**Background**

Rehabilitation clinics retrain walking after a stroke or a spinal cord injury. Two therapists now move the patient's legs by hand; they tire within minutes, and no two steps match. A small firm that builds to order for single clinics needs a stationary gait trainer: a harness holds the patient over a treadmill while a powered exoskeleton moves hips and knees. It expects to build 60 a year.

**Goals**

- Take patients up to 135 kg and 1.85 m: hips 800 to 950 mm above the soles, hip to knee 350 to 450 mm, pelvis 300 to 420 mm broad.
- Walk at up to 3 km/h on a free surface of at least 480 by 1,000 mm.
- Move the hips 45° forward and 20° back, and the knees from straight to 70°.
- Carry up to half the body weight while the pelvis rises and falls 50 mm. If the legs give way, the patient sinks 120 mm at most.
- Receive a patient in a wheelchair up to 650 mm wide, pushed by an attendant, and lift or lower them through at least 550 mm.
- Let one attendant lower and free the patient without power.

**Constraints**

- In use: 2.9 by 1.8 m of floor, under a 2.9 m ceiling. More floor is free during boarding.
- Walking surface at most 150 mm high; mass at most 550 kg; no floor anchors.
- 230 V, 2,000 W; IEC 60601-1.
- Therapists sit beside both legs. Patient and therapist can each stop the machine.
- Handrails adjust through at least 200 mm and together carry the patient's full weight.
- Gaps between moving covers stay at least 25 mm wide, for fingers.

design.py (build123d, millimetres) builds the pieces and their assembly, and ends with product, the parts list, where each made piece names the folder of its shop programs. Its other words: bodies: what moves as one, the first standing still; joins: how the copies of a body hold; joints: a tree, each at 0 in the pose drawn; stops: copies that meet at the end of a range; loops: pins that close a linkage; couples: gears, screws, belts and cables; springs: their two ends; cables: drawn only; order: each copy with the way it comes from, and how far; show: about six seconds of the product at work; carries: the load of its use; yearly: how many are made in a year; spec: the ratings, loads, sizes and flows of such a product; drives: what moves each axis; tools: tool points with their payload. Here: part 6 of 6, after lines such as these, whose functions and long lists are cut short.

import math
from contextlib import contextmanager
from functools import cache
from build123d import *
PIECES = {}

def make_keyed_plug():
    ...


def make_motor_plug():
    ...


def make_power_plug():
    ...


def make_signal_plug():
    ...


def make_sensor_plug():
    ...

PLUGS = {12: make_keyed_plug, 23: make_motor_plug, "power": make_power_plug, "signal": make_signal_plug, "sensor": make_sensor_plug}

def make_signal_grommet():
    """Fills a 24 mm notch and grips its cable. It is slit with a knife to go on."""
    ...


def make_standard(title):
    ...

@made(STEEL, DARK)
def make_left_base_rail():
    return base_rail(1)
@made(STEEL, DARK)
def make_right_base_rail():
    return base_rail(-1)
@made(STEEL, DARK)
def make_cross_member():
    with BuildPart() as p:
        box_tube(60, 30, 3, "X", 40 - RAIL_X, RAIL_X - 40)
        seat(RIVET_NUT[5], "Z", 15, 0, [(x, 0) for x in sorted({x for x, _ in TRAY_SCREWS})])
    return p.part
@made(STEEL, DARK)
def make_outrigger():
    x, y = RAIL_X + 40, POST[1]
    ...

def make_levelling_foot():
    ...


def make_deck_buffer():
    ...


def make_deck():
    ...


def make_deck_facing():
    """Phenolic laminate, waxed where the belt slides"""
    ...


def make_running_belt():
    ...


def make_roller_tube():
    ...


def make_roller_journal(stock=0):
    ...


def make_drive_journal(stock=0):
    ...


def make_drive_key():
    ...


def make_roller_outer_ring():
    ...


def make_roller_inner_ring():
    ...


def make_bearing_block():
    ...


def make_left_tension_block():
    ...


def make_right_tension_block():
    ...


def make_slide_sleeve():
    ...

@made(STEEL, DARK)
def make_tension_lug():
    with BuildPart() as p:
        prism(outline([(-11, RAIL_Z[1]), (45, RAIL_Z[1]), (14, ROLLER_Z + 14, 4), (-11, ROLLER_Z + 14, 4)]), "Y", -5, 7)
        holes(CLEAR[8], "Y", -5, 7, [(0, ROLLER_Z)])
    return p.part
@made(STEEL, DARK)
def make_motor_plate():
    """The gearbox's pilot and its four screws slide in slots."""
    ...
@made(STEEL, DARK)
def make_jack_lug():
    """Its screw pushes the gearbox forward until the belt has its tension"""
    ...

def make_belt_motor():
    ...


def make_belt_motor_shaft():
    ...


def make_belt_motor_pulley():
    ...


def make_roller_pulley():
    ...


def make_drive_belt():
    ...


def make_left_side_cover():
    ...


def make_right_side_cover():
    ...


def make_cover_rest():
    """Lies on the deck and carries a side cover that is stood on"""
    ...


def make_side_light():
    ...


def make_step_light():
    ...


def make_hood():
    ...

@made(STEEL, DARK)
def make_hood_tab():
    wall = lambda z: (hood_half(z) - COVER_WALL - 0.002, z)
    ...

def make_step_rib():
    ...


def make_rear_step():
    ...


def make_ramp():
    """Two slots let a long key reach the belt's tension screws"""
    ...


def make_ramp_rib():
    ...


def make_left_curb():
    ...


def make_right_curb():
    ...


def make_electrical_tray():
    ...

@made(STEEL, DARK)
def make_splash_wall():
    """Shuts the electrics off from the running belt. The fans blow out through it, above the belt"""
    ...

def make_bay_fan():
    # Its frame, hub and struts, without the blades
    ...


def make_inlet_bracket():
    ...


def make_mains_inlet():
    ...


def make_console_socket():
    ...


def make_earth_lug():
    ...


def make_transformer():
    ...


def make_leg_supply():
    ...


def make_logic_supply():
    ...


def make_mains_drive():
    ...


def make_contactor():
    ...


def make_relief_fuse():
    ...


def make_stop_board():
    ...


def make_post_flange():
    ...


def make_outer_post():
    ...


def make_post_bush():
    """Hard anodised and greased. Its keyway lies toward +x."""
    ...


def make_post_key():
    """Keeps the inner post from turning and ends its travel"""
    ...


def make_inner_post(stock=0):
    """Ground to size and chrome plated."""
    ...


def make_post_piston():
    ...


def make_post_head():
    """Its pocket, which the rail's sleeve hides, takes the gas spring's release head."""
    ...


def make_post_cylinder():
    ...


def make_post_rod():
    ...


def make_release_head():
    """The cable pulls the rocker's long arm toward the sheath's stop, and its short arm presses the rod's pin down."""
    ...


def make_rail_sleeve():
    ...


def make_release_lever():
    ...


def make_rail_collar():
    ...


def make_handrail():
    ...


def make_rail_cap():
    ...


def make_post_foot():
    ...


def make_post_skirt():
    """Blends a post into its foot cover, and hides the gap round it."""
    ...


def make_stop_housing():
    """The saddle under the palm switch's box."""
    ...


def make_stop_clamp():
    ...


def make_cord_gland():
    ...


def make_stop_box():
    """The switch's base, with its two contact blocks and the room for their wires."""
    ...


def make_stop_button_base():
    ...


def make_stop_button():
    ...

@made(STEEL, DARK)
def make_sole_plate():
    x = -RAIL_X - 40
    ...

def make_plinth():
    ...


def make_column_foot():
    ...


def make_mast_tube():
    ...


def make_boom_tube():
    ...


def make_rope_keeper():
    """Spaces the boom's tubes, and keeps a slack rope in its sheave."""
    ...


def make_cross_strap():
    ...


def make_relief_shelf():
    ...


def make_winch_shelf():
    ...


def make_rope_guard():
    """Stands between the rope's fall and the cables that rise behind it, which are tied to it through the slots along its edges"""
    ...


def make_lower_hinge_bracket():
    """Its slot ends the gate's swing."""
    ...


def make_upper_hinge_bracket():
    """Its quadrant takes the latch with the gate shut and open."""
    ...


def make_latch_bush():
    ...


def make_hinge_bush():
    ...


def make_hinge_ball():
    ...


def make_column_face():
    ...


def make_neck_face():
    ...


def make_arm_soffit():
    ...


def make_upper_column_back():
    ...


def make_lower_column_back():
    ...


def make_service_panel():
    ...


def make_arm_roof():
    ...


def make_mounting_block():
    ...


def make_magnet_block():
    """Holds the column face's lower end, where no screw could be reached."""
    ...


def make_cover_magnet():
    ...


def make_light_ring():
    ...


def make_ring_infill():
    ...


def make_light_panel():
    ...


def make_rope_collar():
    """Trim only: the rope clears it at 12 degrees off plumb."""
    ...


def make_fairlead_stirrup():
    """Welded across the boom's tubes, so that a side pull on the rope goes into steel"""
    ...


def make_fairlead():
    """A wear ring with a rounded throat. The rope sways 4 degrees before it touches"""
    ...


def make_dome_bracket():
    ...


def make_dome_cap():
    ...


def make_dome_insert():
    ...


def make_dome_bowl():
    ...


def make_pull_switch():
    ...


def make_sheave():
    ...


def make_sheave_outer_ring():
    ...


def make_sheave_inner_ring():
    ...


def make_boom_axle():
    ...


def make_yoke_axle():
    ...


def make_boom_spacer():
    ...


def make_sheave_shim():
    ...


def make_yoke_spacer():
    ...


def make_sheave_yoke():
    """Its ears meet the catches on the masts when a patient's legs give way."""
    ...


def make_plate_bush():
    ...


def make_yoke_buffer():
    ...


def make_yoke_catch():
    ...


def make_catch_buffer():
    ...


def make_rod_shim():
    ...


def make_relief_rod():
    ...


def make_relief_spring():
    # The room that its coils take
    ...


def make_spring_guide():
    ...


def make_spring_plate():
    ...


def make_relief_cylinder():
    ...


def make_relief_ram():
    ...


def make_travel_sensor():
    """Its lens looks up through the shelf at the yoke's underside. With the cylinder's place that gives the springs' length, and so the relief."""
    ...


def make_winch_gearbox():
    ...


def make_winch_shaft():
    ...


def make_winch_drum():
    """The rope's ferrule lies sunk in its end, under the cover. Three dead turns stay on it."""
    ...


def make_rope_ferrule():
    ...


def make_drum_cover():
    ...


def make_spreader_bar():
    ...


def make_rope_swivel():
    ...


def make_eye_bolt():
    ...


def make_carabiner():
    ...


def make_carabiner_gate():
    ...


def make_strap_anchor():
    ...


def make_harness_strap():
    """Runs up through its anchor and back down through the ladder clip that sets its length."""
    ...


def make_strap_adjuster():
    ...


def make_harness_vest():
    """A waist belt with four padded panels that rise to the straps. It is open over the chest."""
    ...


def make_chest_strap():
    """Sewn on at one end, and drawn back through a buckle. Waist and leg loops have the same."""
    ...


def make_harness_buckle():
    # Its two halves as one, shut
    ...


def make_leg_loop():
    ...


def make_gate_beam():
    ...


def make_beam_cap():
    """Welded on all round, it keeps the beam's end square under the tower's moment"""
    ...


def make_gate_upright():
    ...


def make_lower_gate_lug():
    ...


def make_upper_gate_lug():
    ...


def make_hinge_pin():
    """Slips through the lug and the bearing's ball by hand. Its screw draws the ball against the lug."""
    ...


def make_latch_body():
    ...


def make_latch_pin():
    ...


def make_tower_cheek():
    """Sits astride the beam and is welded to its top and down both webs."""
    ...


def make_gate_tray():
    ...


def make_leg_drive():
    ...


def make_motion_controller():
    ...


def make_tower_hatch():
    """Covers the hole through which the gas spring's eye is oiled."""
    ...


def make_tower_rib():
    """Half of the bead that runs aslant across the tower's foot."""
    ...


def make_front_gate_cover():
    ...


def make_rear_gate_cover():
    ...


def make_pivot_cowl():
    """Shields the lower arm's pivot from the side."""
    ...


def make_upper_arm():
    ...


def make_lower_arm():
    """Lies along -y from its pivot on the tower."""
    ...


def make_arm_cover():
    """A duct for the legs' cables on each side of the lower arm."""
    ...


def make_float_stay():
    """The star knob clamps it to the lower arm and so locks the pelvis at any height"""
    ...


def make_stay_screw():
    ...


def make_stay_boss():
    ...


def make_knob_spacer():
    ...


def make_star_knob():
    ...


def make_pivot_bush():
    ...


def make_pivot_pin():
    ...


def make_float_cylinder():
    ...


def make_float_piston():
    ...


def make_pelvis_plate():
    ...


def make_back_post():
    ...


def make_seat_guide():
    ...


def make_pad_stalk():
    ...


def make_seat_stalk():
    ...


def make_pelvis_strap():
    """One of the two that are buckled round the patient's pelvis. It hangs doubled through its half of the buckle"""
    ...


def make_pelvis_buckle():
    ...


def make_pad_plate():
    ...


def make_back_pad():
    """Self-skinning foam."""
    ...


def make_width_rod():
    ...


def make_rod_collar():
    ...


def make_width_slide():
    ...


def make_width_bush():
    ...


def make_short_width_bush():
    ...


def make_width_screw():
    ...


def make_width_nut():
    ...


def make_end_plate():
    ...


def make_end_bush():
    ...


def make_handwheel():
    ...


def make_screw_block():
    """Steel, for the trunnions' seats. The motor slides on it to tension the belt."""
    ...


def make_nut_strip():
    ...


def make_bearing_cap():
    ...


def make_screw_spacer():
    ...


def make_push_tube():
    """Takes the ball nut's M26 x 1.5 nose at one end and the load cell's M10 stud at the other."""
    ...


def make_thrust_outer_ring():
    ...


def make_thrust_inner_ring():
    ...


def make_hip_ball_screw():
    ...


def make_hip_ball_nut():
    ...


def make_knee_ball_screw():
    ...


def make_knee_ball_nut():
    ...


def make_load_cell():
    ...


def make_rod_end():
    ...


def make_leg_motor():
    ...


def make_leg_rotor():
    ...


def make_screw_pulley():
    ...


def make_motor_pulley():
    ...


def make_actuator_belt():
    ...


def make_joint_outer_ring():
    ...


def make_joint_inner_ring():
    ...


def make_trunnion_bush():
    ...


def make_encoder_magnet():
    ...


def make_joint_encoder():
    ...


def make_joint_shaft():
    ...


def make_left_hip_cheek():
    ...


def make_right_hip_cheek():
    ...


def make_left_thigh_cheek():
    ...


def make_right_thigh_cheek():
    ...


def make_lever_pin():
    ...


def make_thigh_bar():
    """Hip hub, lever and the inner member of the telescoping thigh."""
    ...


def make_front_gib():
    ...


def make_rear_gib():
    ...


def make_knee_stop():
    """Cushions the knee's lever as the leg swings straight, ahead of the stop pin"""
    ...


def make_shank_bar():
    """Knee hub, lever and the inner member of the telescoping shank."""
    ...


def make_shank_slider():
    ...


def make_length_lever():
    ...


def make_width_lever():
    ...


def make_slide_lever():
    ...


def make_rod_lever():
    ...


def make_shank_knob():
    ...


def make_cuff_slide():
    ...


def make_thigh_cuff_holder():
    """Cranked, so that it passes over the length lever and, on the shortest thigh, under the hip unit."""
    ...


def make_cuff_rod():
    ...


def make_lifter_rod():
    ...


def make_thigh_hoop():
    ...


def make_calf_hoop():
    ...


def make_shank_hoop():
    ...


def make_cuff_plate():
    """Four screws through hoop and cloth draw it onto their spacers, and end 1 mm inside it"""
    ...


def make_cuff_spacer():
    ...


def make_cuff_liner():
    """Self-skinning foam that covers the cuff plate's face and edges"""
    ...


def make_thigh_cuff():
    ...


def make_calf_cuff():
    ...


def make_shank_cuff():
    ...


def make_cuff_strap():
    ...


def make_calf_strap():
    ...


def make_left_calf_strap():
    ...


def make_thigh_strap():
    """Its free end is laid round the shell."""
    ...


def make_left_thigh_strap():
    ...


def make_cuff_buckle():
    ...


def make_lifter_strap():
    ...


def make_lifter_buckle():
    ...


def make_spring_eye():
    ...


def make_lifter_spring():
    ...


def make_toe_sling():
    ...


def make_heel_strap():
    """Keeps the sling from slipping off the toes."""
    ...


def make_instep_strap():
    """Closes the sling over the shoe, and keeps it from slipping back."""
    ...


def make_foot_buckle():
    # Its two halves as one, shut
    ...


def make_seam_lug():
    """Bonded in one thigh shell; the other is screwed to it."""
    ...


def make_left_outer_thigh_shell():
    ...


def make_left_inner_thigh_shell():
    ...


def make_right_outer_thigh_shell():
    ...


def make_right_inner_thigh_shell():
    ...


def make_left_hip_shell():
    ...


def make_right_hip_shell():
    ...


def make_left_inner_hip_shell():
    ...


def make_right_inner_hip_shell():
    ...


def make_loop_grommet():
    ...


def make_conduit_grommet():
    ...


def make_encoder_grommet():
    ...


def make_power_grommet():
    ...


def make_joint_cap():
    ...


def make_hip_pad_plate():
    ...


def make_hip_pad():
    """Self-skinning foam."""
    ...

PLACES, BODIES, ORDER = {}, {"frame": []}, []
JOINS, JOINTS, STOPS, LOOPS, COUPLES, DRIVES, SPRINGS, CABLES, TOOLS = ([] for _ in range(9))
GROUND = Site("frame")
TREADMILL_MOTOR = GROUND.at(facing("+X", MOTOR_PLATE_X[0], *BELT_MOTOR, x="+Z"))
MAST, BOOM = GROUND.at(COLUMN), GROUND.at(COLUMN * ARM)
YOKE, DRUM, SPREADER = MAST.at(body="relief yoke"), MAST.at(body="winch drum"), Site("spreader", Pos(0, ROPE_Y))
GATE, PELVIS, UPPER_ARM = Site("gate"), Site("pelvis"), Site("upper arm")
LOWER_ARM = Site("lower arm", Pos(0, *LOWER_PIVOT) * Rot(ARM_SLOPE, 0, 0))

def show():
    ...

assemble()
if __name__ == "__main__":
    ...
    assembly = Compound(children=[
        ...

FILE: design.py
        *[place * make_levelling_foot() for place in PLACES["Levelling foot"]],  # Levelling foot
        *[place * make_earth_lug() for place in PLACES["Earth lug"]],  # Earth lug
        *[place * make_standard("Button screw M4x6") for place in PLACES["Button screw M4x6"]],  # Button screw M4x6
        *[place * make_roller_tube() for place in PLACES["Roller tube"]],  # Roller tube
        *[place * make_drive_journal() for place in PLACES["Drive journal"]],  # Drive journal
        *[place * make_roller_journal() for place in PLACES["Roller journal"]],  # Roller journal
        *[place * make_bearing_block() for place in PLACES["Bearing block"]],  # Bearing block
        *[place * make_roller_outer_ring() for place in PLACES["Roller outer ring"]],  # Roller outer ring
        *[place * make_roller_inner_ring() for place in PLACES["Roller inner ring"]],  # Roller inner ring
        *[place * make_standard("Cap screw M8x35") for place in PLACES["Cap screw M8x35"]],  # Cap screw M8x35
        *[place * make_left_tension_block() for place in PLACES["Left tension block"]],  # Left tension block
        *[place * make_right_tension_block() for place in PLACES["Right tension block"]],  # Right tension block
        *[place * make_slide_sleeve() for place in PLACES["Slide sleeve"]],  # Slide sleeve
        *[place * make_standard("End washer M8x20") for place in PLACES["End washer M8x20"]],  # End washer M8x20
        *[place * make_standard("Button screw M8x35") for place in PLACES["Button screw M8x35"]],  # Button screw M8x35
        *[place * make_standard("Cap screw M8x60") for place in PLACES["Cap screw M8x60"]],  # Cap screw M8x60
        *[place * make_deck_buffer() for place in PLACES["Deck buffer"]],  # Deck buffer
        *[place * make_deck() for place in PLACES["Deck"]],  # Deck
        *[place * make_deck_facing() for place in PLACES["Deck facing"]],  # Deck facing
        *[place * make_cover_rest() for place in PLACES["Cover rest"]],  # Cover rest
        *[place * make_running_belt() for place in PLACES["Running belt"]],  # Running belt
        *[place * make_belt_motor() for place in PLACES["Belt motor"]],  # Belt motor
        *[place * make_belt_motor_shaft() for place in PLACES["Belt motor shaft"]],  # Belt motor shaft
        *[place * make_standard("Button screw M6x20") for place in PLACES["Button screw M6x20"]],  # Button screw M6x20
        *[place * make_belt_motor_pulley() for place in PLACES["Belt motor pulley"]],  # Belt motor pulley
        *[place * make_standard("Set screw M5x8") for place in PLACES["Set screw M5x8"]],  # Set screw M5x8
        *[place * make_drive_key() for place in PLACES["Drive key"]],  # Drive key
        *[place * make_roller_pulley() for place in PLACES["Roller pulley"]],  # Roller pulley
        *[place * make_drive_belt() for place in PLACES["Drive belt"]],  # Drive belt
        *[place * make_standard("Hex screw M8x25") for place in PLACES["Hex screw M8x25"]],  # Hex screw M8x25
        *[place * make_standard("Pillar M5x10") for place in PLACES["Pillar M5x10"]],  # Pillar M5x10
        *[place * make_electrical_tray() for place in PLACES["Electrical tray"]],  # Electrical tray
        *[place * make_standard("Button screw M5x10") for place in PLACES["Button screw M5x10"]],  # Button screw M5x10
        *[place * make_inlet_bracket() for place in PLACES["Inlet bracket"]],  # Inlet bracket
        *[place * make_mains_inlet() for place in PLACES["Mains inlet"]],  # Mains inlet
        *[place * make_console_socket() for place in PLACES["Console socket"]],  # Console socket
        *[place * make_transformer() for place in PLACES["Transformer"]],  # Transformer
        *[place * make_leg_supply() for place in PLACES["Leg supply"]],  # Leg supply
        *[place * make_logic_supply() for place in PLACES["Logic supply"]],  # Logic supply
        *[place * make_mains_drive() for place in PLACES["Mains drive"]],  # Mains drive
        *[place * make_power_plug() for place in PLACES["Power plug"]],  # Power plug
        *[place * make_signal_plug() for place in PLACES["Signal plug"]],  # Signal plug
        *[place * make_contactor() for place in PLACES["Contactor"]],  # Contactor
        *[place * make_relief_fuse() for place in PLACES["Relief fuse"]],  # Relief fuse
        *[place * make_standard("Pillar M3x10") for place in PLACES["Pillar M3x10"]],  # Pillar M3x10
        *[place * make_stop_board() for place in PLACES["Stop board"]],  # Stop board
        *[place * make_standard("Cap screw M3x6") for place in PLACES["Cap screw M3x6"]],  # Cap screw M3x6
        *[place * make_motor_plug() for place in PLACES["Motor plug"]],  # Motor plug
        *[place * make_keyed_plug() for place in PLACES["Keyed plug"]],  # Keyed plug
        *[place * make_signal_grommet() for place in PLACES["Signal grommet"]],  # Signal grommet
        *[place * make_bay_fan() for place in PLACES["Bay fan"]],  # Bay fan
        *[place * make_standard("Cap screw M4x30") for place in PLACES["Cap screw M4x30"]],  # Cap screw M4x30
        *[place * make_standard("Pillar M6x80") for place in PLACES["Pillar M6x80"]],  # Pillar M6x80
        *[place * make_rear_step() for place in PLACES["Rear step"]],  # Rear step
        *[place * make_step_rib() for place in PLACES["Step rib"]],  # Step rib
        *[place * make_standard("Button screw M6x12") for place in PLACES["Button screw M6x12"]],  # Button screw M6x12
        *[place * make_step_light() for place in PLACES["Step light"]],  # Step light
        *[place * make_left_side_cover() for place in PLACES["Left side cover"]],  # Left side cover
        *[place * make_standard("Button screw M4x8") for place in PLACES["Button screw M4x8"]],  # Button screw M4x8
        *[place * make_side_light() for place in PLACES["Side light"]],  # Side light
        *[place * make_right_side_cover() for place in PLACES["Right side cover"]],  # Right side cover
        *[place * make_ramp() for place in PLACES["Ramp"]],  # Ramp
        *[place * make_ramp_rib() for place in PLACES["Ramp rib"]],  # Ramp rib
        *[place * make_left_curb() for place in PLACES["Left curb"]],  # Left curb
        *[place * make_right_curb() for place in PLACES["Right curb"]],  # Right curb
        *[place * make_standard("Button screw M6x16") for place in PLACES["Button screw M6x16"]],  # Button screw M6x16
        *[place * make_hood() for place in PLACES["Hood"]],  # Hood
        *[place * make_standard("Button screw M5x8") for place in PLACES["Button screw M5x8"]],  # Button screw M5x8
        *[place * make_post_flange() for place in PLACES["Post flange"]],  # Post flange
        *[place * make_outer_post() for place in PLACES["Outer post"]],  # Outer post
        *[place * make_standard("Cap screw M10x30") for place in PLACES["Cap screw M10x30"]],  # Cap screw M10x30
        *[place * make_standard("Pillar M5x90") for place in PLACES["Pillar M5x90"]],  # Pillar M5x90
        *[place * make_post_foot() for place in PLACES["Post foot"]],  # Post foot
        *[place * make_standard("Button screw M5x12") for place in PLACES["Button screw M5x12"]],  # Button screw M5x12
        *[place * make_plinth() for place in PLACES["Plinth"]],  # Plinth
        *[place * make_column_foot() for place in PLACES["Column foot"]],  # Column foot
        *[place * make_mast_tube() for place in PLACES["Mast tube"]],  # Mast tube
        *[place * make_relief_shelf() for place in PLACES["Relief shelf"]],  # Relief shelf
        *[place * make_winch_shelf() for place in PLACES["Winch shelf"]],  # Winch shelf
        *[place * make_yoke_catch() for place in PLACES["Yoke catch"]],  # Yoke catch
        *[place * make_lower_hinge_bracket() for place in PLACES["Lower hinge bracket"]],  # Lower hinge bracket
        *[place * make_upper_hinge_bracket() for place in PLACES["Upper hinge bracket"]],  # Upper hinge bracket
        *[place * make_boom_tube() for place in PLACES["Boom tube"]],  # Boom tube
        *[place * make_cross_strap() for place in PLACES["Cross strap"]],  # Cross strap
        *[place * make_rope_guard() for place in PLACES["Rope guard"]],  # Rope guard
        *[place * make_rope_keeper() for place in PLACES["Rope keeper"]],  # Rope keeper
        *[place * make_fairlead_stirrup() for place in PLACES["Fairlead stirrup"]],  # Fairlead stirrup
        *[place * make_dome_bracket() for place in PLACES["Dome bracket"]],  # Dome bracket
        *[place * make_hinge_bush() for place in PLACES["Hinge bush"]],  # Hinge bush
        *[place * make_hinge_ball() for place in PLACES["Hinge ball"]],  # Hinge ball
        *[place * make_latch_bush() for place in PLACES["Latch bush"]],  # Latch bush
        *[place * make_standard("Cap screw M16x40") for place in PLACES["Cap screw M16x40"]],  # Cap screw M16x40
        *[place * make_travel_sensor() for place in PLACES["Travel sensor"]],  # Travel sensor
        *[place * make_yoke_buffer() for place in PLACES["Yoke buffer"]],  # Yoke buffer
        *[place * make_catch_buffer() for place in PLACES["Catch buffer"]],  # Catch buffer
        *[place * make_sheave_yoke() for place in PLACES["Sheave yoke"]],  # Sheave yoke
        *[place * make_plate_bush() for place in PLACES["Plate bush"]],  # Plate bush
        *[place * make_sheave() for place in PLACES["Sheave"]],  # Sheave
        *[place * make_sheave_inner_ring() for place in PLACES["Sheave inner ring"]],  # Sheave inner ring
        *[place * make_sheave_outer_ring() for place in PLACES["Sheave outer ring"]],  # Sheave outer ring
        *[place * make_yoke_spacer() for place in PLACES["Yoke spacer"]],  # Yoke spacer
        *[place * make_yoke_axle() for place in PLACES["Yoke axle"]],  # Yoke axle
        *[place * make_standard("End washer M8x28") for place in PLACES["End washer M8x28"]],  # End washer M8x28
        *[place * make_standard("Button screw M8x16") for place in PLACES["Button screw M8x16"]],  # Button screw M8x16
        *[place * make_relief_rod() for place in PLACES["Relief rod"]],  # Relief rod
        *[place * make_spring_guide() for place in PLACES["Spring guide"]],  # Spring guide
        *[place * make_relief_spring() for place in PLACES["Relief spring"]],  # Relief spring
        *[place * make_spring_plate() for place in PLACES["Spring plate"]],  # Spring plate
        *[place * make_standard("Cap screw M8x25") for place in PLACES["Cap screw M8x25"]],  # Cap screw M8x25
        *[place * make_rod_shim() for place in PLACES["Rod shim"]],  # Rod shim
        *[place * make_relief_cylinder() for place in PLACES["Relief cylinder"]],  # Relief cylinder
        *[place * make_relief_ram() for place in PLACES["Relief ram"]],  # Relief ram
        *[place * make_standard("Cap screw M6x20") for place in PLACES["Cap screw M6x20"]],  # Cap screw M6x20
        *[place * make_winch_gearbox() for place in PLACES["Winch gearbox"]],  # Winch gearbox
        *[place * make_winch_shaft() for place in PLACES["Winch shaft"]],  # Winch shaft
        *[place * make_winch_drum() for place in PLACES["Winch drum"]],  # Winch drum
        *[place * make_rope_ferrule() for place in PLACES["Rope ferrule"]],  # Rope ferrule
        *[place * make_drum_cover() for place in PLACES["Drum cover"]],  # Drum cover
        *[place * make_boom_spacer() for place in PLACES["Boom spacer"]],  # Boom spacer
        *[place * make_sheave_shim() for place in PLACES["Sheave shim"]],  # Sheave shim
        *[place * make_boom_axle() for place in PLACES["Boom axle"]],  # Boom axle
        *[place * make_fairlead() for place in PLACES["Fairlead"]],  # Fairlead
        *[place * make_standard("Button screw M4x16") for place in PLACES["Button screw M4x16"]],  # Button screw M4x16
        *[place * make_column_face() for place in PLACES["Column face"]],  # Column face
        *[place * make_mounting_block() for place in PLACES["Mounting block"]],  # Mounting block
        *[place * make_magnet_block() for place in PLACES["Magnet block"]],  # Magnet block
        *[place * make_cover_magnet() for place in PLACES["Cover magnet"]],  # Cover magnet
        *[place * make_standard("Cap screw M5x20") for place in PLACES["Cap screw M5x20"]],  # Cap screw M5x20
        *[place * make_neck_face() for place in PLACES["Neck face"]],  # Neck face
        *[place * make_arm_soffit() for place in PLACES["Arm soffit"]],  # Arm soffit
        *[place * make_light_panel() for place in PLACES["Light panel"]],  # Light panel
        *[place * make_light_ring() for place in PLACES["Light ring"]],  # Light ring
        *[place * make_ring_infill() for place in PLACES["Ring infill"]],  # Ring infill
        *[place * make_rope_collar() for place in PLACES["Rope collar"]],  # Rope collar
        *[place * make_standard("Pillar M5x60") for place in PLACES["Pillar M5x60"]],  # Pillar M5x60
        *[place * make_arm_roof() for place in PLACES["Arm roof"]],  # Arm roof
        *[place * make_standard("Pillar M5x120") for place in PLACES["Pillar M5x120"]],  # Pillar M5x120
        *[place * make_upper_column_back() for place in PLACES["Upper column back"]],  # Upper column back
        *[place * make_service_panel() for place in PLACES["Service panel"]],  # Service panel
        *[place * make_lower_column_back() for place in PLACES["Lower column back"]],  # Lower column back
        *[place * make_pull_switch() for place in PLACES["Pull switch"]],  # Pull switch
        *[place * make_dome_cap() for place in PLACES["Dome cap"]],  # Dome cap
        *[place * make_dome_insert() for place in PLACES["Dome insert"]],  # Dome insert
        *[place * make_dome_bowl() for place in PLACES["Dome bowl"]],  # Dome bowl
        *[place * make_standard("Cap screw M4x25") for place in PLACES["Cap screw M4x25"]],  # Cap screw M4x25
        *[place * make_lower_gate_lug() for place in PLACES["Lower gate lug"]],  # Lower gate lug
        *[place * make_gate_upright() for place in PLACES["Gate upright"]],  # Gate upright
        *[place * make_upper_gate_lug() for place in PLACES["Upper gate lug"]],  # Upper gate lug
        *[place * make_gate_beam() for place in PLACES["Gate beam"]],  # Gate beam
        *[place * make_tower_cheek() for place in PLACES["Tower cheek"]],  # Tower cheek
        *[place * make_beam_cap() for place in PLACES["Beam cap"]],  # Beam cap
        *[place * make_standard("Dowel 16x30") for place in PLACES["Dowel 16x30"]],  # Dowel 16x30
        *[place * make_gate_tray() for place in PLACES["Gate tray"]],  # Gate tray
        *[place * make_motion_controller() for place in PLACES["Motion controller"]],  # Motion controller
        *[place * make_leg_drive() for place in PLACES["Leg drive"]],  # Leg drive
        *[place * make_lower_arm() for place in PLACES["Lower arm"]],  # Lower arm
        *[place * make_pivot_bush() for place in PLACES["Pivot bush"]],  # Pivot bush
        *[place * make_pivot_pin() for place in PLACES["Pivot pin"]],  # Pivot pin
        *[place * make_standard("End washer M8x24") for place in PLACES["End washer M8x24"]],  # End washer M8x24
        *[place * make_standard("Dowel 16x60") for place in PLACES["Dowel 16x60"]],  # Dowel 16x60
        *[place * make_upper_arm() for place in PLACES["Upper arm"]],  # Upper arm
        *[place * make_float_cylinder() for place in PLACES["Float cylinder"]],  # Float cylinder
        *[place * make_float_piston() for place in PLACES["Float piston"]],  # Float piston
        *[place * make_standard("Dowel 10x60") for place in PLACES["Dowel 10x60"]],  # Dowel 10x60
        *[place * make_standard("Dowel 10x36") for place in PLACES["Dowel 10x36"]],  # Dowel 10x36
        *[place * make_stay_boss() for place in PLACES["Stay boss"]],  # Stay boss
        *[place * make_float_stay() for place in PLACES["Float stay"]],  # Float stay
        *[place * make_stay_screw() for place in PLACES["Stay screw"]],  # Stay screw
        *[place * make_standard("Pillar M5x25") for place in PLACES["Pillar M5x25"]],  # Pillar M5x25
        *[place * make_rear_gate_cover() for place in PLACES["Rear gate cover"]],  # Rear gate cover
        *[place * make_tower_rib() for place in PLACES["Tower rib"]],  # Tower rib
        *[place * make_front_gate_cover() for place in PLACES["Front gate cover"]],  # Front gate cover
        *[place * make_tower_hatch() for place in PLACES["Tower hatch"]],  # Tower hatch
        *[place * make_pivot_cowl() for place in PLACES["Pivot cowl"]],  # Pivot cowl
        *[place * make_joint_cap() for place in PLACES["Joint cap"]],  # Joint cap
        *[place * make_arm_cover() for place in PLACES["Arm cover"]],  # Arm cover
        *[place * make_knob_spacer() for place in PLACES["Knob spacer"]],  # Knob spacer
        *[place * make_star_knob() for place in PLACES["Star knob"]],  # Star knob
        *[place * make_hinge_pin() for place in PLACES["Hinge pin"]],  # Hinge pin
        *[place * make_latch_body() for place in PLACES["Latch body"]],  # Latch body
        *[place * make_latch_pin() for place in PLACES["Latch pin"]],  # Latch pin
        *[place * make_pelvis_plate() for place in PLACES["Pelvis plate"]],  # Pelvis plate
        *[place * make_back_post() for place in PLACES["Back post"]],  # Back post
        *[place * make_seat_guide() for place in PLACES["Seat guide"]],  # Seat guide
        *[place * make_pad_stalk() for place in PLACES["Pad stalk"]],  # Pad stalk
        *[place * make_pad_plate() for place in PLACES["Pad plate"]],  # Pad plate
        *[place * make_back_pad() for place in PLACES["Back pad"]],  # Back pad
        *[place * make_length_lever() for place in PLACES["Length lever"]],  # Length lever
        *[place * make_seat_stalk() for place in PLACES["Seat stalk"]],  # Seat stalk
        *[place * make_pelvis_buckle() for place in PLACES["Pelvis buckle"]],  # Pelvis buckle
        *[place * make_pelvis_strap() for place in PLACES["Pelvis strap"]],  # Pelvis strap
        *[place * make_standard("End washer M5x20") for place in PLACES["End washer M5x20"]],  # End washer M5x20
        *[place * make_width_rod() for place in PLACES["Width rod"]],  # Width rod
        *[place * make_width_screw() for place in PLACES["Width screw"]],  # Width screw
        *[place * make_rod_collar() for place in PLACES["Rod collar"]],  # Rod collar
        *[place * make_thigh_bar() for place in PLACES["Thigh bar"]],  # Thigh bar
        *[place * make_joint_shaft() for place in PLACES["Joint shaft"]],  # Joint shaft
        *[place * make_standard("Set screw M6x10") for place in PLACES["Set screw M6x10"]],  # Set screw M6x10
        *[place * make_encoder_magnet() for place in PLACES["Encoder magnet"]],  # Encoder magnet
        *[place * make_screw_block() for place in PLACES["Screw block"]],  # Screw block
        *[place * make_standard("Dowel 10x18") for place in PLACES["Dowel 10x18"]],  # Dowel 10x18
        *[place * make_thrust_outer_ring() for place in PLACES["Thrust outer ring"]],  # Thrust outer ring
        *[place * make_thrust_inner_ring() for place in PLACES["Thrust inner ring"]],  # Thrust inner ring
        *[place * make_bearing_cap() for place in PLACES["Bearing cap"]],  # Bearing cap
        *[place * make_standard("Button screw M4x12") for place in PLACES["Button screw M4x12"]],  # Button screw M4x12

        *[place * make_hip_ball_screw() for place in PLACES["Hip ball screw"]],  # Hip ball screw
        *[place * make_hip_ball_nut() for place in PLACES["Hip ball nut"]],  # Hip ball nut
        *[place * make_screw_spacer() for place in PLACES["Screw spacer"]],  # Screw spacer
        *[place * make_leg_motor() for place in PLACES["Leg motor"]],  # Leg motor
        *[place * make_leg_rotor() for place in PLACES["Leg rotor"]],  # Leg rotor
        *[place * make_nut_strip() for place in PLACES["Nut strip"]],  # Nut strip
        *[place * make_screw_pulley() for place in PLACES["Screw pulley"]],  # Screw pulley
        *[place * make_motor_pulley() for place in PLACES["Motor pulley"]],  # Motor pulley
        *[place * make_standard("End washer M6x18") for place in PLACES["End washer M6x18"]],  # End washer M6x18
        *[place * make_standard("Set screw M4x6") for place in PLACES["Set screw M4x6"]],  # Set screw M4x6
        *[place * make_actuator_belt() for place in PLACES["Actuator belt"]],  # Actuator belt
        *[place * make_push_tube() for place in PLACES["Push tube"]],  # Push tube
        *[place * make_load_cell() for place in PLACES["Load cell"]],  # Load cell
        *[place * make_rod_end() for place in PLACES["Rod end"]],  # Rod end
        *[place * make_lever_pin() for place in PLACES["Lever pin"]],  # Lever pin
        *[place * make_standard("End washer M5x15") for place in PLACES["End washer M5x15"]],  # End washer M5x15
        *[place * make_left_hip_cheek() for place in PLACES["Left hip cheek"]],  # Left hip cheek
        *[place * make_joint_outer_ring() for place in PLACES["Joint outer ring"]],  # Joint outer ring
        *[place * make_joint_inner_ring() for place in PLACES["Joint inner ring"]],  # Joint inner ring
        *[place * make_trunnion_bush() for place in PLACES["Trunnion bush"]],  # Trunnion bush
        *[place * make_width_slide() for place in PLACES["Width slide"]],  # Width slide
        *[place * make_short_width_bush() for place in PLACES["Short width bush"]],  # Short width bush
        *[place * make_width_bush() for place in PLACES["Width bush"]],  # Width bush
        *[place * make_right_hip_cheek() for place in PLACES["Right hip cheek"]],  # Right hip cheek
        *[place * make_standard("Dowel 10x55") for place in PLACES["Dowel 10x55"]],  # Dowel 10x55
        *[place * make_joint_encoder() for place in PLACES["Joint encoder"]],  # Joint encoder
        *[place * make_standard("Cap screw M3x8") for place in PLACES["Cap screw M3x8"]],  # Cap screw M3x8
        *[place * make_sensor_plug() for place in PLACES["Sensor plug"]],  # Sensor plug
        *[place * make_shank_bar() for place in PLACES["Shank bar"]],  # Shank bar
        *[place * make_knee_ball_screw() for place in PLACES["Knee ball screw"]],  # Knee ball screw
        *[place * make_knee_ball_nut() for place in PLACES["Knee ball nut"]],  # Knee ball nut
        *[place * make_left_thigh_cheek() for place in PLACES["Left thigh cheek"]],  # Left thigh cheek
        *[place * make_front_gib() for place in PLACES["Front gib"]],  # Front gib
        *[place * make_knee_stop() for place in PLACES["Knee stop"]],  # Knee stop
        *[place * make_rear_gib() for place in PLACES["Rear gib"]],  # Rear gib
        *[place * make_thigh_cuff_holder() for place in PLACES["Thigh cuff holder"]],  # Thigh cuff holder
        *[place * make_standard("Sunk screw M5x25") for place in PLACES["Sunk screw M5x25"]],  # Sunk screw M5x25
        *[place * make_standard("Cap screw M5x16") for place in PLACES["Cap screw M5x16"]],  # Cap screw M5x16
        *[place * make_right_thigh_cheek() for place in PLACES["Right thigh cheek"]],  # Right thigh cheek
        *[place * make_shank_slider() for place in PLACES["Shank slider"]],  # Shank slider
        *[place * make_shank_knob() for place in PLACES["Shank knob"]],  # Shank knob
        *[place * make_standard("Pillar M4x25") for place in PLACES["Pillar M4x25"]],  # Pillar M4x25
        *[place * make_left_outer_thigh_shell() for place in PLACES["Left outer thigh shell"]],  # Left outer thigh shell
        *[place * make_seam_lug() for place in PLACES["Seam lug"]],  # Seam lug
        *[place * make_loop_grommet() for place in PLACES["Loop grommet"]],  # Loop grommet
        *[place * make_left_hip_shell() for place in PLACES["Left hip shell"]],  # Left hip shell
        *[place * make_encoder_grommet() for place in PLACES["Encoder grommet"]],  # Encoder grommet
        *[place * make_left_inner_thigh_shell() for place in PLACES["Left inner thigh shell"]],  # Left inner thigh shell
        *[place * make_standard("Button screw M4x10") for place in PLACES["Button screw M4x10"]],  # Button screw M4x10
        *[place * make_conduit_grommet() for place in PLACES["Conduit grommet"]],  # Conduit grommet
        *[place * make_left_inner_hip_shell() for place in PLACES["Left inner hip shell"]],  # Left inner hip shell
        *[place * make_power_grommet() for place in PLACES["Power grommet"]],  # Power grommet
        *[place * make_hip_pad_plate() for place in PLACES["Hip pad plate"]],  # Hip pad plate
        *[place * make_hip_pad() for place in PLACES["Hip pad"]],  # Hip pad
        *[place * make_cuff_rod() for place in PLACES["Cuff rod"]],  # Cuff rod
        *[place * make_thigh_hoop() for place in PLACES["Thigh hoop"]],  # Thigh hoop
        *[place * make_thigh_cuff() for place in PLACES["Thigh cuff"]],  # Thigh cuff
        *[place * make_cuff_spacer() for place in PLACES["Cuff spacer"]],  # Cuff spacer
        *[place * make_cuff_plate() for place in PLACES["Cuff plate"]],  # Cuff plate
        *[place * make_cuff_liner() for place in PLACES["Cuff liner"]],  # Cuff liner
        *[place * make_cuff_buckle() for place in PLACES["Cuff buckle"]],  # Cuff buckle
        *[place * make_left_thigh_strap() for place in PLACES["Left thigh strap"]],  # Left thigh strap
        *[place * make_rod_lever() for place in PLACES["Rod lever"]],  # Rod lever
        *[place * make_cuff_slide() for place in PLACES["Cuff slide"]],  # Cuff slide
        *[place * make_slide_lever() for place in PLACES["Slide lever"]],  # Slide lever
        *[place * make_calf_hoop() for place in PLACES["Calf hoop"]],  # Calf hoop
        *[place * make_calf_cuff() for place in PLACES["Calf cuff"]],  # Calf cuff
        *[place * make_left_calf_strap() for place in PLACES["Left calf strap"]],  # Left calf strap
        *[place * make_shank_hoop() for place in PLACES["Shank hoop"]],  # Shank hoop
        *[place * make_shank_cuff() for place in PLACES["Shank cuff"]],  # Shank cuff
        *[place * make_cuff_strap() for place in PLACES["Cuff strap"]],  # Cuff strap
        *[place * make_lifter_rod() for place in PLACES["Lifter rod"]],  # Lifter rod
        *[place * make_lifter_strap() for place in PLACES["Lifter strap"]],  # Lifter strap
        *[place * make_lifter_buckle() for place in PLACES["Lifter buckle"]],  # Lifter buckle
        *[place * make_spring_eye() for place in PLACES["Spring eye"]],  # Spring eye
        *[place * make_lifter_spring() for place in PLACES["Lifter spring"]],  # Lifter spring
        *[place * make_toe_sling() for place in PLACES["Toe sling"]],  # Toe sling
        *[place * make_foot_buckle() for place in PLACES["Foot buckle"]],  # Foot buckle
        *[place * make_heel_strap() for place in PLACES["Heel strap"]],  # Heel strap
        *[place * make_instep_strap() for place in PLACES["Instep strap"]],  # Instep strap
        *[place * make_width_nut() for place in PLACES["Width nut"]],  # Width nut
        *[place * make_end_plate() for place in PLACES["End plate"]],  # End plate
        *[place * make_end_bush() for place in PLACES["End bush"]],  # End bush
        *[place * make_standard("Button screw M8x25") for place in PLACES["Button screw M8x25"]],  # Button screw M8x25
        *[place * make_width_lever() for place in PLACES["Width lever"]],  # Width lever
        *[place * make_right_inner_thigh_shell() for place in PLACES["Right inner thigh shell"]],  # Right inner thigh shell
        *[place * make_right_inner_hip_shell() for place in PLACES["Right inner hip shell"]],  # Right inner hip shell
        *[place * make_right_outer_thigh_shell() for place in PLACES["Right outer thigh shell"]],  # Right outer thigh shell
        *[place * make_right_hip_shell() for place in PLACES["Right hip shell"]],  # Right hip shell
        *[place * make_thigh_strap() for place in PLACES["Thigh strap"]],  # Thigh strap
        *[place * make_calf_strap() for place in PLACES["Calf strap"]],  # Calf strap
        *[place * make_handwheel() for place in PLACES["Handwheel"]],  # Handwheel
        *[place * make_spreader_bar() for place in PLACES["Spreader bar"]],  # Spreader bar
        *[place * make_rope_swivel() for place in PLACES["Rope swivel"]],  # Rope swivel
        *[place * make_eye_bolt() for place in PLACES["Eye bolt"]],  # Eye bolt
        *[place * make_carabiner() for place in PLACES["Carabiner"]],  # Carabiner
        *[place * make_strap_anchor() for place in PLACES["Strap anchor"]],  # Strap anchor
        *[place * make_carabiner_gate() for place in PLACES["Carabiner gate"]],  # Carabiner gate
        *[place * make_strap_adjuster() for place in PLACES["Strap adjuster"]],  # Strap adjuster
        *[place * make_harness_strap() for place in PLACES["Harness strap"]],  # Harness strap
        *[place * make_harness_vest() for place in PLACES["Harness vest"]],  # Harness vest
        *[place * make_harness_buckle() for place in PLACES["Harness buckle"]],  # Harness buckle
        *[place * make_chest_strap() for place in PLACES["Chest strap"]],  # Chest strap
        *[place * make_leg_loop() for place in PLACES["Leg loop"]],  # Leg loop
        *[place * make_post_skirt() for place in PLACES["Post skirt"]],  # Post skirt
        *[place * make_post_cylinder() for place in PLACES["Post cylinder"]],  # Post cylinder
        *[place * make_post_rod() for place in PLACES["Post rod"]],  # Post rod
        *[place * make_inner_post() for place in PLACES["Inner post"]],  # Inner post
        *[place * make_post_piston() for place in PLACES["Post piston"]],  # Post piston
        *[place * make_standard("Dowel 6x18") for place in PLACES["Dowel 6x18"]],  # Dowel 6x18
        *[place * make_post_key() for place in PLACES["Post key"]],  # Post key
        *[place * make_post_bush() for place in PLACES["Post bush"]],  # Post bush
        *[place * make_standard("Button screw M8x12") for place in PLACES["Button screw M8x12"]],  # Button screw M8x12
        *[place * make_post_head() for place in PLACES["Post head"]],  # Post head
        *[place * make_rail_sleeve() for place in PLACES["Rail sleeve"]],  # Rail sleeve
        *[place * make_release_head() for place in PLACES["Release head"]],  # Release head
        *[place * make_rail_collar() for place in PLACES["Rail collar"]],  # Rail collar
        *[place * make_release_lever() for place in PLACES["Release lever"]],  # Release lever
        *[place * make_standard("Set screw M12x20") for place in PLACES["Set screw M12x20"]],  # Set screw M12x20
        *[place * make_handrail() for place in PLACES["Handrail"]],  # Handrail
        *[place * make_rail_cap() for place in PLACES["Rail cap"]],  # Rail cap
        *[place * make_stop_housing() for place in PLACES["Stop housing"]],  # Stop housing
        *[place * make_stop_box() for place in PLACES["Stop box"]],  # Stop box
        *[place * make_stop_button_base() for place in PLACES["Stop button base"]],  # Stop button base
        *[place * make_stop_button() for place in PLACES["Stop button"]],  # Stop button
        *[place * make_stop_clamp() for place in PLACES["Stop clamp"]],  # Stop clamp
        *[place * make_standard("Cap screw M5x50") for place in PLACES["Cap screw M5x50"]],  # Cap screw M5x50
        *[place * make_cord_gland() for place in PLACES["Cord gland"]],  # Cord gland
    ])

product = {
    "name": "Gait rehabilitation exoskeleton trainer",
    "yearly": 60,

    "pieces": PIECES,
    "bodies": BODIES,
    "joins": JOINS,
    "joints": JOINTS,
    "stops": STOPS,
    "loops": LOOPS,
    "couples": COUPLES,
    "springs": SPRINGS,
    "drives": DRIVES,
    "tools": TOOLS,
    # Rails
    #   230 V, 9 A: fused inlet and switch, isolating transformer; on to the logic supply and the contactor, by screw terminals.
    #   Earth: from the inlet to the tray, the base frame, the column and the gate, each lug under its own screw.
    #   230 V switched, 8 A: contactor, to the leg supply and the hoist drive, and on to the belt drive. The hoist lifts only while legs and belt idle.
    #   48 V, 31 A, 60 A peak: leg supply; 10 mm cable (2 x 6 mm2) to the four leg drives, looped from one to the next;
    #     and through an 8 A fuse beside the supply, a 7 mm cable (2 x 1.5 mm2) to the relief cylinder.
    #     With all four joints at rated torque a stride at 3.8 km/h draws 1400 W at most; the relief is set between walks.
    #     The controller holds legs and belt together to 1650 W by slowing both.
    #   24 V, 6 A: logic supply, through the stop board's 4 A fuse to controller, sensors, lights, fans, contactor coil and brake.
    # Data
    #   Console: from its RJ45 socket to the motion controller, by a 6 mm Ethernet cable up the column and over the gate's hinge.
    #   Base bus: controller, 5 mm CAN and 24 V cable over the hinge to the relief cylinder, on to the hoist drive, and by their link to the belt drive.
    #     As far as the relief cylinder it has eight poles, and carries both torque-off channels too.
    #   Drive bus: controller to the four leg drives in turn; it carries both torque-off channels too.
    # Motors, brake, encoders and sensors
    #   Hip motors, 17 A, 27 A peak: leg drives 3 and 4, by their own 9 mm leads (3 x 2.5 mm2 and the encoder's shielded pair) along the lower arm.
    #   Knee motors, 17 A, 32 A peak: leg drives 1 and 2, by the same lead in a 14 mm conduit that loops over the hip.
    #     At its drive each lead parts into a 41 A power plug and a signal plug.
    #   Hip and knee encoders: controller, by one 6 mm CAN and 24 V cable a leg, from the hip on to the knee. Load cells: a 3 mm spur from each encoder, with a slack loop.
    #   Winch motor and brake: hoist drive, by a 9 mm cable and an M23 plug. Its encoder and both limit switches: a 6 mm cable and an M12 plug.
    #     At the drive the 9 mm cable parts: three phases and earth go to the power plug, the brake's pair (24 V, 0.35 A, from J6) to the brake socket.
    #   Belt motor and its encoder: belt drive, by the same two cables and plugs.
    #   Relief cylinder, 5 A: its own drive, by an M12 power plug. The travel sensor hangs on its bus by a 4 mm lead.
    #   Stop buttons (right J2, left J9, white 6 mm cords) and pull switch (J3, 5 mm lead): two break contacts each, in series, to the force-guided relays K1 and K2.
    #     Either relay drops the contactor (J5) and one torque-off channel of every drive. The winch's brake then holds.
    #     Torque off: J6 to the hoist drive, and by a 5 mm link on to the belt drive; J7, through the controller, to the leg drives and the relief cylinder.
    #     The controller gives its watchdog back only when both relays and the contactor have reported open, and after a reset at the console.
    #   Emergency lowering needs no power: the pull cord lifts the winch's brake by its Bowden cable, and the centrifugal brake lets the patient down at 100 mm/s.
    #   Gate latch sensor: controller, by a 3 mm lead. Lights: J4. Controller and watchdog: J7.
    #   Two fans: J8. They draw air through the nose's vents and the open floor and blow it out over the belt; 250 W warm it by 12 K.
    "cables": CABLES,
    "order": ORDER,
    "show": show(),
    # A patient of 135 kg stands, hangs, or leans on both rails.
    "carries": [{"on": copies, "newtons": 1350} for copies in (["Deck-1"], ["Rear step-1"], ["Ramp-1"], ["Spreader bar-1"], ["Handrail-1", "Handrail-2"])],
    "spec": {"grams": 496000, "volts": 230, "watts": 2000},
}
